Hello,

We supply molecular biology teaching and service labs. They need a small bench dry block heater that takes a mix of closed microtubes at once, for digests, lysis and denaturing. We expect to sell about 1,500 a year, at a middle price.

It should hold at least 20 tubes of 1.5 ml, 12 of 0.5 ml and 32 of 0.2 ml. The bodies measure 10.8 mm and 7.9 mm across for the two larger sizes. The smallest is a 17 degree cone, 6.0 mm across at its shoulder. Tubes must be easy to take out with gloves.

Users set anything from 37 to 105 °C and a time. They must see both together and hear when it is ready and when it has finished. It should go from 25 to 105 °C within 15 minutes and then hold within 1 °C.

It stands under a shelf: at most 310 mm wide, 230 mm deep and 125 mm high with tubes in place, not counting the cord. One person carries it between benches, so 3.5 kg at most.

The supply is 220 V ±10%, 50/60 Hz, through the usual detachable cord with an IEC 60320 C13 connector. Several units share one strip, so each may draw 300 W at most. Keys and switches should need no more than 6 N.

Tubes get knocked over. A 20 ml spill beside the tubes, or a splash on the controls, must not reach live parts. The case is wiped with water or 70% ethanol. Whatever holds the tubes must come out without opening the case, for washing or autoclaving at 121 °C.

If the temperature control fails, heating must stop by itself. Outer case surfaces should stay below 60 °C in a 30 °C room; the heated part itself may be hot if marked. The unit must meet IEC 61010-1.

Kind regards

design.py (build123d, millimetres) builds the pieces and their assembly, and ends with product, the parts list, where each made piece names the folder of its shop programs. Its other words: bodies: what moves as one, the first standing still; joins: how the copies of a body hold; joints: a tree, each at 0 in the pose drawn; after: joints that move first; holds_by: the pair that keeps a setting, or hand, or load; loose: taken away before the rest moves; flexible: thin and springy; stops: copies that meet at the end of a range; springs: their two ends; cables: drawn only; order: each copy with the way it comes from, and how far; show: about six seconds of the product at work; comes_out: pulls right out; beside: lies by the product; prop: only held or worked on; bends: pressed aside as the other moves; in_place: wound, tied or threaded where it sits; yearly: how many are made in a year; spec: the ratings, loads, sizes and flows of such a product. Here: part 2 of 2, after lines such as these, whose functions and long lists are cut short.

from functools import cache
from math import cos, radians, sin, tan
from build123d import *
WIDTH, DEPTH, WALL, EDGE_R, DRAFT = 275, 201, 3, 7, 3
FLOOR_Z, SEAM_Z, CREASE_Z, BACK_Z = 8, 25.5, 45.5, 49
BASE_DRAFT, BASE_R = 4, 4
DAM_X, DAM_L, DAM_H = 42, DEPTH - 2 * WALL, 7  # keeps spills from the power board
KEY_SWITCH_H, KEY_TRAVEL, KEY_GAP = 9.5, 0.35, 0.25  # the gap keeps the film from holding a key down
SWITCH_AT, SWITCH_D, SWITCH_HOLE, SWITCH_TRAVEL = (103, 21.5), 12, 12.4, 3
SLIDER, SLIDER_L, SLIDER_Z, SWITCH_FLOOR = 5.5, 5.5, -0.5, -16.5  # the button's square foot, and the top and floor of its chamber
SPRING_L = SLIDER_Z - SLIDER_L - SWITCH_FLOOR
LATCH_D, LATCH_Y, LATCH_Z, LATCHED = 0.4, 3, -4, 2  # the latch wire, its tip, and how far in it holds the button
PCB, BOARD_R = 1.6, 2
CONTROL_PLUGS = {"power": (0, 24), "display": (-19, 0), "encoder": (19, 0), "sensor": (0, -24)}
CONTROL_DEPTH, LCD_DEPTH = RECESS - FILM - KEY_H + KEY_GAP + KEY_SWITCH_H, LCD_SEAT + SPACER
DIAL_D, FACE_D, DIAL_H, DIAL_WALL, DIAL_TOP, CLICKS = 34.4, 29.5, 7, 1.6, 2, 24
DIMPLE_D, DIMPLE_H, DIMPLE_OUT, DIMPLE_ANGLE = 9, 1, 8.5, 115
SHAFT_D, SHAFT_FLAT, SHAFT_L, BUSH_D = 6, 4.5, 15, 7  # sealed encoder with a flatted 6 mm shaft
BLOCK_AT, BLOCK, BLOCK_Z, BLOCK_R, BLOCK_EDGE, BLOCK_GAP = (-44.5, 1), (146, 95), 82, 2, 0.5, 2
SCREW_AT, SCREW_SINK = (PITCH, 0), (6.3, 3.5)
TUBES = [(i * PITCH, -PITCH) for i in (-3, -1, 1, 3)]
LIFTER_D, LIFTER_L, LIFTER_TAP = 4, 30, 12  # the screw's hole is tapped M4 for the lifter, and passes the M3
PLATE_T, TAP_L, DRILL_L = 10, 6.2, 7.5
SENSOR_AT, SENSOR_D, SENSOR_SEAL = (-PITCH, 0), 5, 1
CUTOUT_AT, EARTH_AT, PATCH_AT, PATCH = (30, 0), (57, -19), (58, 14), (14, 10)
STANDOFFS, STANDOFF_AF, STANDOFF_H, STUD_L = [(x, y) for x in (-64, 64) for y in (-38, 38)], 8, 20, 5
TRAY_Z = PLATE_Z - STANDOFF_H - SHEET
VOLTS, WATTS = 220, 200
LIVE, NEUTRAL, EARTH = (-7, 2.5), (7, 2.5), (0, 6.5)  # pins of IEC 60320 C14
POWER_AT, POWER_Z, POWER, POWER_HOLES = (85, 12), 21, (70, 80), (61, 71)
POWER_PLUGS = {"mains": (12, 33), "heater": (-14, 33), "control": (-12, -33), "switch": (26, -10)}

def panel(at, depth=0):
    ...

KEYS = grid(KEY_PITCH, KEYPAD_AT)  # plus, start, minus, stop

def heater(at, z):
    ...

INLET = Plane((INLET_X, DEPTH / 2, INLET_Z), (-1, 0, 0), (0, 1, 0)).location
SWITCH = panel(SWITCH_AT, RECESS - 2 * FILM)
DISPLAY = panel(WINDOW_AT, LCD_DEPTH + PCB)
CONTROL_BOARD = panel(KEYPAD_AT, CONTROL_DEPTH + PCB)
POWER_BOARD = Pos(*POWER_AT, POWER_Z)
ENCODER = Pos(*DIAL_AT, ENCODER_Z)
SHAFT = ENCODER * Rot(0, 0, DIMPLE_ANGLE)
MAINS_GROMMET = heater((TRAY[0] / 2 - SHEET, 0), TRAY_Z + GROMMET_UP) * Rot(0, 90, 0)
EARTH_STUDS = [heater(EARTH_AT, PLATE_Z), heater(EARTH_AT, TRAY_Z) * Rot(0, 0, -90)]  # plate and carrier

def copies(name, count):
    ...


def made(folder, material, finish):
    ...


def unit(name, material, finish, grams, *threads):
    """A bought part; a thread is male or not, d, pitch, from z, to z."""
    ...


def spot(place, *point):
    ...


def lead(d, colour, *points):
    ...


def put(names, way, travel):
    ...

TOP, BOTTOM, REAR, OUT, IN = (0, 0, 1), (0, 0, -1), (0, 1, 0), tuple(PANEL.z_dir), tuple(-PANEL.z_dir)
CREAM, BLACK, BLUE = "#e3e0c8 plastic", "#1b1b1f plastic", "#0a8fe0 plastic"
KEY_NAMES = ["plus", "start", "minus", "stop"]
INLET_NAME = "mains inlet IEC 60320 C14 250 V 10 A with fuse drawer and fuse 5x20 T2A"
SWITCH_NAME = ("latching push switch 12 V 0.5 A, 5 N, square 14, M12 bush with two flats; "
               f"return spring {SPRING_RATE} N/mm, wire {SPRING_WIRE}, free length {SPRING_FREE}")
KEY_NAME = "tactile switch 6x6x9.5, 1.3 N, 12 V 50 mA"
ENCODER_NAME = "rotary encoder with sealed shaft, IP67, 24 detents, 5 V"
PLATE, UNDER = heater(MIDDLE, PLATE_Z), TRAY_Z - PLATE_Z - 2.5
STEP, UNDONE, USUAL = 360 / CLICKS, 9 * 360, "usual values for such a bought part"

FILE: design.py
def press(key):  # the finger first flexes the pillow through the gap; the curve starts where this meets the stem
    n = KEY_NAMES.index(key)
    return {"act": "key press", "joint": f"{key} key", "from": 0, "to": KEY_TRAVEL, "grip": f"Key stem-{n + 1}", "at": spot(panel(KEYS[n], CONTROL_DEPTH), 0, 0, KEY_SWITCH_H),
            "hold": "Base-1", "by": ["dome of the bought switch", "embossed film"], "curve": [[0, 1.4], [0.2, 4], [0.28, 3.5], [KEY_TRAVEL, 4.5]], "source": USUAL}


def from_heater(side):
    """The way of a mains lead from the grommet to the power board's edge."""
    return [*(spot(MAINS_GROMMET, 0, 2.2 * side, z) for z in (-6, 4)), (DAM_X + 3, 10 + 3 * side, POWER_Z + 14 + 2 * side), (DAM_X + 5, 30 + 5 * side, POWER_Z + 28)]


def power_plug(name, dx, end=PCB):
    x, y = POWER_PLUGS[name]
    return [spot(POWER_BOARD, x + dx, y, z) for z in (32, 22, end)]


def control_plug(name, dx, dy=0):
    x, y = CONTROL_PLUGS[name]
    return [spot(CONTROL_BOARD, x + dx, y + dy, -18), spot(CONTROL_BOARD, x + dx, y + dy, 0)]


def pins(count, pitch=2.5):
    return [pitch * (n - (count - 1) / 2) for n in range(count)]


product = {
    "name": "Dry block heater",
    "yearly": 1500,
    "pieces": {
        "Base": made("base", "PC-ABS V0", CREAM),
        "Upper shell": made("upper_shell", "PC-ABS V0", CREAM),
        "Block": made("block", "aluminium 6061-T6", "#202026 anodised"),
        "Heater plate": made("heater_plate", "aluminium 6061-T6", "aluminium"),
        "Clamp plate": made("clamp_plate", "aluminium 5052-H32", "aluminium"),
        "Boot": made("boot", "silicone", "black rubber"),
        "Carrier": made("carrier", "galvanised steel DX51D", "zinc steel"),
        "Insulation pad": made("insulation_pad", "felt", "white felt"),  # faced glass-fibre felt
        "Power board": made("power_board", "FR4", "green plastic"),
        "Control board": made("control_board", "FR4", "green plastic"),
        "Overlay": made("overlay", "PET", BLUE) | {"flexible": True},
        "Window": made("window", "PET", "clear") | {"flexible": True},
        "Bezel": made("bezel", "ABS", BLACK),
        "Dial": made("dial", "ABS", BLACK),
        "Ring label": made("ring_label", "polyester film", BLUE),
        "Warning label": made("warning_label", "polyester film", "#f2dc12 plastic"),
        "Rating label": made("rating_label", "polyester film", "#cfcdc2 plastic"),
        "Heater mat": unit("silicone heater mat 220 V 200 W, 140 x 89, for 230 C", "silicone", "#c8552a rubber", 28),
        "Sensor": unit("NTC thermistor 100k temperature sensor, probe 3 x 13 on an M5 body", "stainless steel 304", "stainless steel", 5,
                       (True, SENSOR_D, 0.8, -SENSOR_SEAL, PLATE_T - SENSOR_SEAL)),
        "Sealing washer": unit("sealing washer DIN 7603 A 5 x 9 x 1", "aluminium", "aluminium", 0.1),
        "Thermal fuse": unit("thermal fuse 150 C 250 V 10 A, one-shot bimetal cut-out, M4 stud, side tabs 4.8", "brass", "nickel", 8, (True, 4, 0.7, 0, STUD_L)),
        "Standoff": unit("insulating standoff M3 x 20, male-female, steatite", "ceramic steatite", "white plastic", 4,
                         (False, 3, 0.5, 0, 7), (True, 3, 0.5, STANDOFF_H, STANDOFF_H + STUD_L)),
        "Lifter": unit("knurled thumb screw DIN 464 M4x30", "stainless steel 304", "stainless steel", 11, (True, LIFTER_D, 0.7, 9.5, 9.5 + LIFTER_L)),
        "Spacer": unit("nylon spacer 4 x 2.4 x 6.35", "PA6", "white plastic", 0.1),
        "Display": unit("LCD module 16 x 2 with backlight and I2C, 5 V 0.15 W", "glass", "#9aa79f plastic", 35),
        "Inlet": unit(INLET_NAME, "PA6", BLACK, 14),
        "Fuse drawer": unit(INLET_NAME, "PA6", BLACK, 3),
        "Power switch": unit(SWITCH_NAME, "PA6", BLACK, 4, (True, SWITCH_D, 1, 0, -10)),
        "Power button": unit(SWITCH_NAME, "PA6", BLACK, 1),
        "Return spring": unit(SWITCH_NAME, "spring steel", "steel", 0.2),
        "Latch wire": unit(SWITCH_NAME, "spring steel", "steel", 0.01) | {"flexible": True},
        "Switch nut": unit("panel nut M12x1", "brass", "nickel", 1, (False, SWITCH_D, 1, 0, 2.5)),
        "Key switch": unit(KEY_NAME, "PA6", BLACK, 0.3),
        "Key stem": unit(KEY_NAME, "PA6", BLACK, 0.1),
        "Encoder": unit(ENCODER_NAME, "zinc", "zinc", 6, (True, BUSH_D, 0.75, 0, 7)),
        "Encoder shaft": unit(ENCODER_NAME, "aluminium", "aluminium", 1),
        "Encoder nut": unit("panel nut M7x0.75", "steel", "zinc steel", 1, (False, BUSH_D, 0.75, 0, 2)),
        "Knob ring": unit("spring clip ring for a slit knob hub 8.8, 3 wide", "spring steel", "blackened steel", 0.3),
        "Earth lug": unit("ring terminal M4, crimped", "copper", "tin", 1),
        "Toothed washer": unit("toothed lock washer DIN 6797 M4", "steel", "zinc steel", 0.2),
        "Grommet": unit("grommet 9 x 12 x 1", "silicone", "black rubber", 0.5),
        "Inlet screw": unit("countersunk screw ISO 7046 M3x10", "steel", "zinc steel", 0.6, (True, 3, 0.5, -1.5, -10)),
        "Tube": unit("microtube 1.5 ml", "PP", "clear", 1) | {"prop": True},
        "Inlet nut": {"bought": "ISO10511 M3"},
        "Block screw": {"bought": "ISO7045 M3x35", "finish": "stainless steel"},
        "Clamp screw": {"bought": "ISO7045 M3x10"},
        "Standoff screw": {"bought": "ISO7045 M3x6"},
        "Carrier screw": {"bought": "ISO7045 M3x6"},
        "Spring washer": {"bought": "DIN137 M3"},
        "Earth screw": {"bought": "ISO7045 M4x6"},
        "Case screw": {"bought": "TAPPING 3.5x13"},
        "Board screw": {"bought": "TAPPING 2.9x9.5"},
        "Panel screw": {"bought": "TAPPING 2.2x6.5"},
        "Display screw": {"bought": "TAPPING 2.2x13"},
        "O-ring": {"bought": "ORING 7x1.5", "material": "rubber EPDM"},
        "Clinch nut": {"bought": "CLINCH M3"},
        "Earth nut": {"bought": "CLINCH M4"},
        "Dowel": {"bought": "ISO2338 4x22"},
        "Foot": {"bought": "FOOT 16x8"},
    },
    "bodies": {
        "frame": ["Base-1"], "dial": ["Dial-1", "Knob ring-1", "Encoder shaft-1"], "button": ["Power button-1"], "drawer": ["Fuse drawer-1"],
        "block": ["Block-1"], "block screw": ["Block screw-1"],
        **{f"{key} stem": [stem] for key, stem in zip(KEY_NAMES, copies("Key stem", 4))},
        **{name.lower(): [name] for name in copies("Tube", 4)},
    },
    "joins": [
        ["Dial-1", "Encoder shaft-1", "press"], ["Knob ring-1", "Dial-1", "clamp"],
        ["Boot-1", "Heater plate-1", "snap"], ["Overlay-1", "Window-1", "glue"],
        *[[name, "Upper shell-1", "glue"] for name in ("Window-1", "Ring label-1", "Warning label-1", "Rating label-1")],
        ["Insulation pad-1", "Carrier-1", "glue"],
        *[[name, "Base-1", "glue"] for name in copies("Foot", 4)],
        *[[name, "Heater plate-1", "press"] for name in copies("Dowel", 2)],
        *[[name, "Carrier-1", "press"] for name in copies("Clinch nut", 4) + ["Earth nut-1"]],
        *[[name, "Carrier-1", "snap"] for name in copies("Grommet", 2)],
        *[[name, "Control board-1", "solder"] for name in copies("Key switch", 4)],
    ],
    "joints": [
        {"name": "dial", "type": "hinge", "on": "frame", "moves": "dial", "at": spot(ENCODER, 0, 0), "axis": BOTTOM, "holds_by": ["Encoder-1", "Encoder shaft-1"]},
        {"name": "power", "type": "slide", "on": "frame", "moves": "button", "at": spot(SWITCH, 0, 0), "axis": IN, "range": [0, SWITCH_TRAVEL],
         "holds_by": ["Latch wire-1", "Power button-1"]},
        *[{"name": f"{key} key", "type": "slide", "on": "frame", "moves": f"{key} stem", "at": spot(panel(at), 0, 0), "axis": IN, "range": [0, KEY_TRAVEL]}
          for key, at in zip(KEY_NAMES, KEYS)],
        {"name": "fuse", "type": "slide", "on": "frame", "moves": "drawer", "at": spot(INLET, 0, -10.2), "axis": REAR, "range": [0, 20], "comes_out": True,
         "holds_by": ["Inlet-1", "Fuse drawer-1"]},
        {"name": "block screw", "type": "screw", "on": "frame", "moves": "block screw", "at": spot(PLATE, *SCREW_AT), "axis": TOP, "pitch": 0.5, "range": [0, UNDONE],
         "comes_out": True},
        # The block lifts off once its screw is undone and taken away
        {"name": "block", "type": "slide", "on": "frame", "moves": "block", "at": spot(PLATE, 0, 0), "axis": TOP, "range": [0, 45], "loose": True, "after": {"block screw": UNDONE}},
        *[{"name": name.lower(), "type": "slide", "on": "block", "moves": name.lower(), "at": spot(heater(at, BLOCK_Z), 0, 0), "axis": TOP, "range": [0, 40], "loose": True}
          for name, at in zip(copies("Tube", 4), TUBES)],
    ],
    "stops": [{"joint": "power", "at": at, "between": ["Power button-1", "Power switch-1"]} for at in (0, SWITCH_TRAVEL)],
    "springs": [{"copy": "Return spring-1", "from": ["frame", spot(SWITCH, 0, 0, SWITCH_FLOOR)], "to": ["button", spot(SWITCH, 0, 0, SWITCH_FLOOR + SPRING_L)]}],
    "bends": [["Latch wire-1", "Power button-1"]],
    "cables": [  # those to the upper shell have slack to be plugged with it lifted; plugs, sleeved receptacles and ties are left out
        lead(2, "brown", spot(INLET, *LIVE, -23), spot(INLET, -7, 6, -32), (101, 56, 48), *power_plug("mains", 4)),
        *[lead(1.2, "grey", spot(SWITCH, 2 * pin, 0, -23), spot(SWITCH, 2 * pin, 0, -34), (106 + pin, -30, 48), (113 + pin, -18, 70), (113 + pin, -2, 74),
               *power_plug("switch", pin)) for pin in pins(2)],
        lead(2, "blue", spot(INLET, *NEUTRAL, -23), spot(INLET, 7, 6, -32), (89, 56, 48), *power_plug("mains", -4)),
        lead(2, "green-yellow", spot(EARTH_STUDS[0], 0, 13, -2.2), spot(EARTH_STUDS[0], 1, 16, -7), *from_heater(0), (60, 66, 44), spot(INLET, 0, 10, -33), spot(INLET, *EARTH, -23)),
        lead(2, "green-yellow", spot(EARTH_STUDS[1], 0, 13, -2.2), (DAM_X - 5, -18, TRAY_Z - 2.5), (DAM_X - 2, -14, TRAY_Z + 6), (DAM_X + 1, 14, POWER_Z + 24), (58, 68, 48),
             spot(INLET, 2, 12, -33), spot(INLET, *EARTH, -21)),
        lead(2, "white", spot(PLATE, CUTOUT_AT[0], -14, -10), spot(PLATE, CUTOUT_AT[0] + 2, -32, -10), spot(PLATE, CUTOUT_AT[0] + 26, -20, -10), *from_heater(-1), *power_plug("heater", -3.8, 14)),
        lead(2, "white", spot(PLATE, CUTOUT_AT[0], 14, -10), spot(PLATE, CUTOUT_AT[0] + 2, 32, -10), spot(PLATE, PATCH_AT[0] - 6, 22, -10), spot(PLATE, PATCH_AT[0] - 4, PATCH_AT[1], -4)),
        lead(2, "white", spot(PLATE, PATCH_AT[0] + 4, PATCH_AT[1], -4), spot(PLATE, PATCH_AT[0] + 7, 9, -9), *from_heater(1), *power_plug("heater", 3.8, 14)),
        *[lead(1.2, "white", spot(PLATE, SENSOR_AT[0], side, -11), spot(PLATE, SENSOR_AT[0], side, UNDER), spot(PLATE, side, -20, UNDER - 1), (-70 + side, -60, 14), (-55, -86 + side, 16),
               (20, -80 + side, 21), (50, -66 + side, 24), *control_plug("sensor", side)) for side in pins(2)],
        *[lead(1.2, "grey", *power_plug("control", pin)[::-1], (68 + pin, -8, 59), (66 + pin, 16, 62), (66 + pin, 22, 72), (66 + pin, 10, 80), (68 + pin, -20, 66),
               *control_plug("power", pin)) for pin in pins(3)],
        *[lead(1.2, "grey", spot(DISPLAY, 15, 5 + pin, -4), spot(DISPLAY, 70, 5 + pin, -8), *control_plug("display", 0, pin)) for pin in pins(4)],
        *[lead(1.2, "grey", spot(ENCODER, pin, -5, -10), spot(ENCODER, pin, -12, -20), (88 + pin, -30, 60), *control_plug("encoder", 0, pin)) for pin in pins(3, 2)],
    ],
    "order": [
        {"group": "hot plate", "steps": [
            {"put": ["Heater plate-1"]}, put(copies("Dowel", 2), TOP, 15), {"put": ["Boot-1"], "in_place": "opened"},
            put("Sealing washer-1", BOTTOM, 10), put(["Sensor-1", "Thermal fuse-1"], BOTTOM, 30),
            put("Toothed washer-1", BOTTOM, 10), put("Earth lug-1", BOTTOM, 10), put("Earth screw-1", BOTTOM, 15), put(copies("Standoff", 4), BOTTOM, 20),
            put("Heater mat-1", BOTTOM, 25), put("Clamp plate-1", BOTTOM, 25), put(copies("Spring washer", 14)[8:], BOTTOM, 20), put(copies("Clamp screw", 6), BOTTOM, 30)]},
        {"group": "heater", "steps": [
            {"put": ["Carrier-1"]}, put(copies("Clinch nut", 4) + ["Earth nut-1"], TOP, 50), put("Grommet-1", TOP, 50), put("Insulation pad-1", TOP, 50), put("Grommet-2", (1, 0, 0), 10),
            put("Toothed washer-2", BOTTOM, 10), put("Earth lug-2", BOTTOM, 10), put("Earth screw-2", BOTTOM, 15), put("@hot plate", TOP, 50),
            put(copies("Spring washer", 4), BOTTOM, 10), put(copies("Standoff screw", 4), BOTTOM, 15)]},
        {"group": "keypad", "steps": [{"put": ["Control board-1"]}, *[put(pair, OUT, 10) for pair in zip(copies("Key switch", 4), copies("Key stem", 4))]]},
        {"group": "knob", "steps": [{"put": ["Dial-1"]}, put("Knob ring-1", BOTTOM, 10)]},
        {"group": "top", "steps": [
            {"put": ["Upper shell-1"]}, put("Window-1", OUT, 10), put("Overlay-1", OUT, 10),
            put(["Power switch-1", "Power button-1", "Return spring-1", "Latch wire-1"], OUT, 35), put("Switch nut-1", IN, 70),
            put(copies("Spacer", 4), IN, 70), put("Display-1", IN, 70), put(copies("Display screw", 4), IN, 70), put("@keypad", IN, 100), put(copies("Panel screw", 4), IN, 100),
            put("O-ring-1", BOTTOM, 85), put(["Encoder-1", "Encoder shaft-1"], BOTTOM, 85), put("Bezel-1", TOP, 25), put("Encoder nut-1", TOP, 25), put("@knob", TOP, 20)]},
        {"put": ["Base-1"]}, put(copies("Foot", 4), BOTTOM, 10),
        put(["Inlet-1", "Fuse drawer-1"], REAR, 30), put(copies("Inlet screw", 2), REAR, 15), put(copies("Inlet nut", 2), (0, -1, 0), 10),
        put("Power board-1", TOP, 60), put(copies("Board screw", 4), TOP, 65), put("@heater", TOP, 60),
        put(copies("Spring washer", 8)[4:], BOTTOM, 20), put(copies("Carrier screw", 4), BOTTOM, 25),
        put("@top", TOP, 75), put(copies("Case screw", 4), BOTTOM, 100), put("Block-1", TOP, 60), put("Block screw-1", TOP, 45),
        put(["Ring label-1", "Warning label-1"], TOP, 45), put("Rating label-1", REAR, 15), put(copies("Tube", 4), TOP, 40), put("Lifter-1", (1, 0, 0), 20),
    ],
    "beside": ["Lifter-1"],
    "show": [
        {"move": {"power": SWITCH_TRAVEL}, "seconds": 0.3}, {"move": {"power": LATCHED}, "seconds": 0.2}, {"light": True, "seconds": 0.4}, {"move": {"dial": 540}, "seconds": 1.6},
        *[{"move": {f"{key} key": way}, "seconds": 0.15} for key in ("plus", "start") for way in (KEY_TRAVEL, 0)],
        {"move": {name.lower(): 40 for name in copies("Tube", 4)}, "seconds": 1.2}, {"move": {name.lower(): 0 for name in copies("Tube", 4)}, "seconds": 1.5},
    ],
    "spec": {
        "acts": [
            {"act": "lift", "mate": "bench", "grip": "Base-1", "at": [-WIDTH / 2 + BASE_R, 0, FLOOR_Z], "by": ["weight"], "curve": [[0, 0], [1, 27], [100, 27]], "source": "worked"},
            {"act": "plug in the cord", "mate": "C13 connector", "grip": "Inlet-1", "at": spot(INLET, 0, 4.5, 4), "hold": "Upper shell-1", "by": ["contact springs of the connector"],
             "curve": [[0, 0], [5, 2], [8, 35], [16, 28], [17, 50]], "source": USUAL},
            {"act": "switch on", "joint": "power", "from": 0, "to": SWITCH_TRAVEL, "grip": "Power button-1", "at": spot(SWITCH, 0, 0, SWITCH_TRAVEL + 5.2), "hold": "Base-1",
             "by": ["Return spring-1", ["Latch wire-1", "Power button-1"]],
             "curve": [[0, 2], [0.4, 2.4], [1.9, 4.6], [2, 4.2], [2.3, 4.5], [2.45, 4.2], [2.5, 4.7], [SWITCH_TRAVEL, 5.3]], "source": "worked"},
            {"act": "knob detent", "joint": "dial", "from": 0, "to": 3 * STEP, "grip": "Dial-1", "at": spot(SHAFT, DIMPLE_OUT, 0.15 - DIMPLE_D / 2, SHAFT_L + DIAL_TOP - DIMPLE_H / 2), "hold": "Base-1",
             "by": ["detent of the bought encoder"], "curve": [[n * STEP / 4, (3, 12, 3, -5)[n % 4]] for n in range(13)], "source": USUAL},
            press("plus"), press("start"),
            {"act": "tube into hole", "joint": "tube-1", "from": 40, "to": 0, "grip": "Tube-1", "at": spot(heater(TUBES[0], BLOCK_Z), 0, 0, 10), "hold": "Base-1",
             "by": [["Tube-1", "Block-1"]], "curve": [[40, -0.01], [0.5, -0.01], [0, 0.01]], "source": "worked"},
            press("stop"),
            {"act": "tube from hole", "joint": "tube-1", "from": 0, "to": 40, "grip": "Tube-1", "at": spot(heater(TUBES[0], BLOCK_Z), 0, 0, 10), "hold": "Base-1",
             "by": [["Tube-1", "Block-1"]], "curve": [[0, 0.02], [0.5, 0.01], [40, 0.01]], "source": "worked"},
            {"act": "undo the block screw", "joint": "block screw", "from": 0, "to": UNDONE, "grip": "Block screw-1", "at": spot(heater(SCREW_AT, BLOCK_Z), 0, 0, -1.1),
             "hold": "Upper shell-1", "by": [["Block screw-1", "Heater plate-1"], "preload, with a screwdriver"], "curve": [[0, 500], [30, 10], [UNDONE, 5]], "source": "worked"},
            {"act": "lift the block out", "joint": "block", "from": 0, "to": 45, "grip": "Block-1", "at": spot(heater(SCREW_AT, BLOCK_Z), SCREW_SINK[0] / 2, 0, -1), "hold": "Upper shell-1",
             "by": [["Block-1", "Dowel-1"]], "curve": [[0, 11], [15, 10.7], [45, 10.7]], "source": "worked"},
            {"act": "pull the fuse drawer", "joint": "fuse", "from": 0, "to": 20, "grip": "Fuse drawer-1", "at": spot(INLET, 0, -8.5, 3.5), "hold": "Upper shell-1",
             "by": ["catch and fuse clips of the bought inlet"], "curve": [[0, 0], [1, 12], [4, 3], [20, 0.5]], "source": USUAL},
        ],
        "size": [275, 205, 110], "grams": 2750, "volts": VOLTS, "watts": WATTS, "hot": {"Heater mat-1": 185, "Block-1": 120}, "range_c": [20, 120],
        "mates": [["Block-1", "tube 1.5 hole"], ["Block-1", "tube 0.5 hole"], ["Block-1", "tube 0.2 hole"]], "wetted": ["Tube-1"], "meets": ["water", "ethanol"],
    },
}
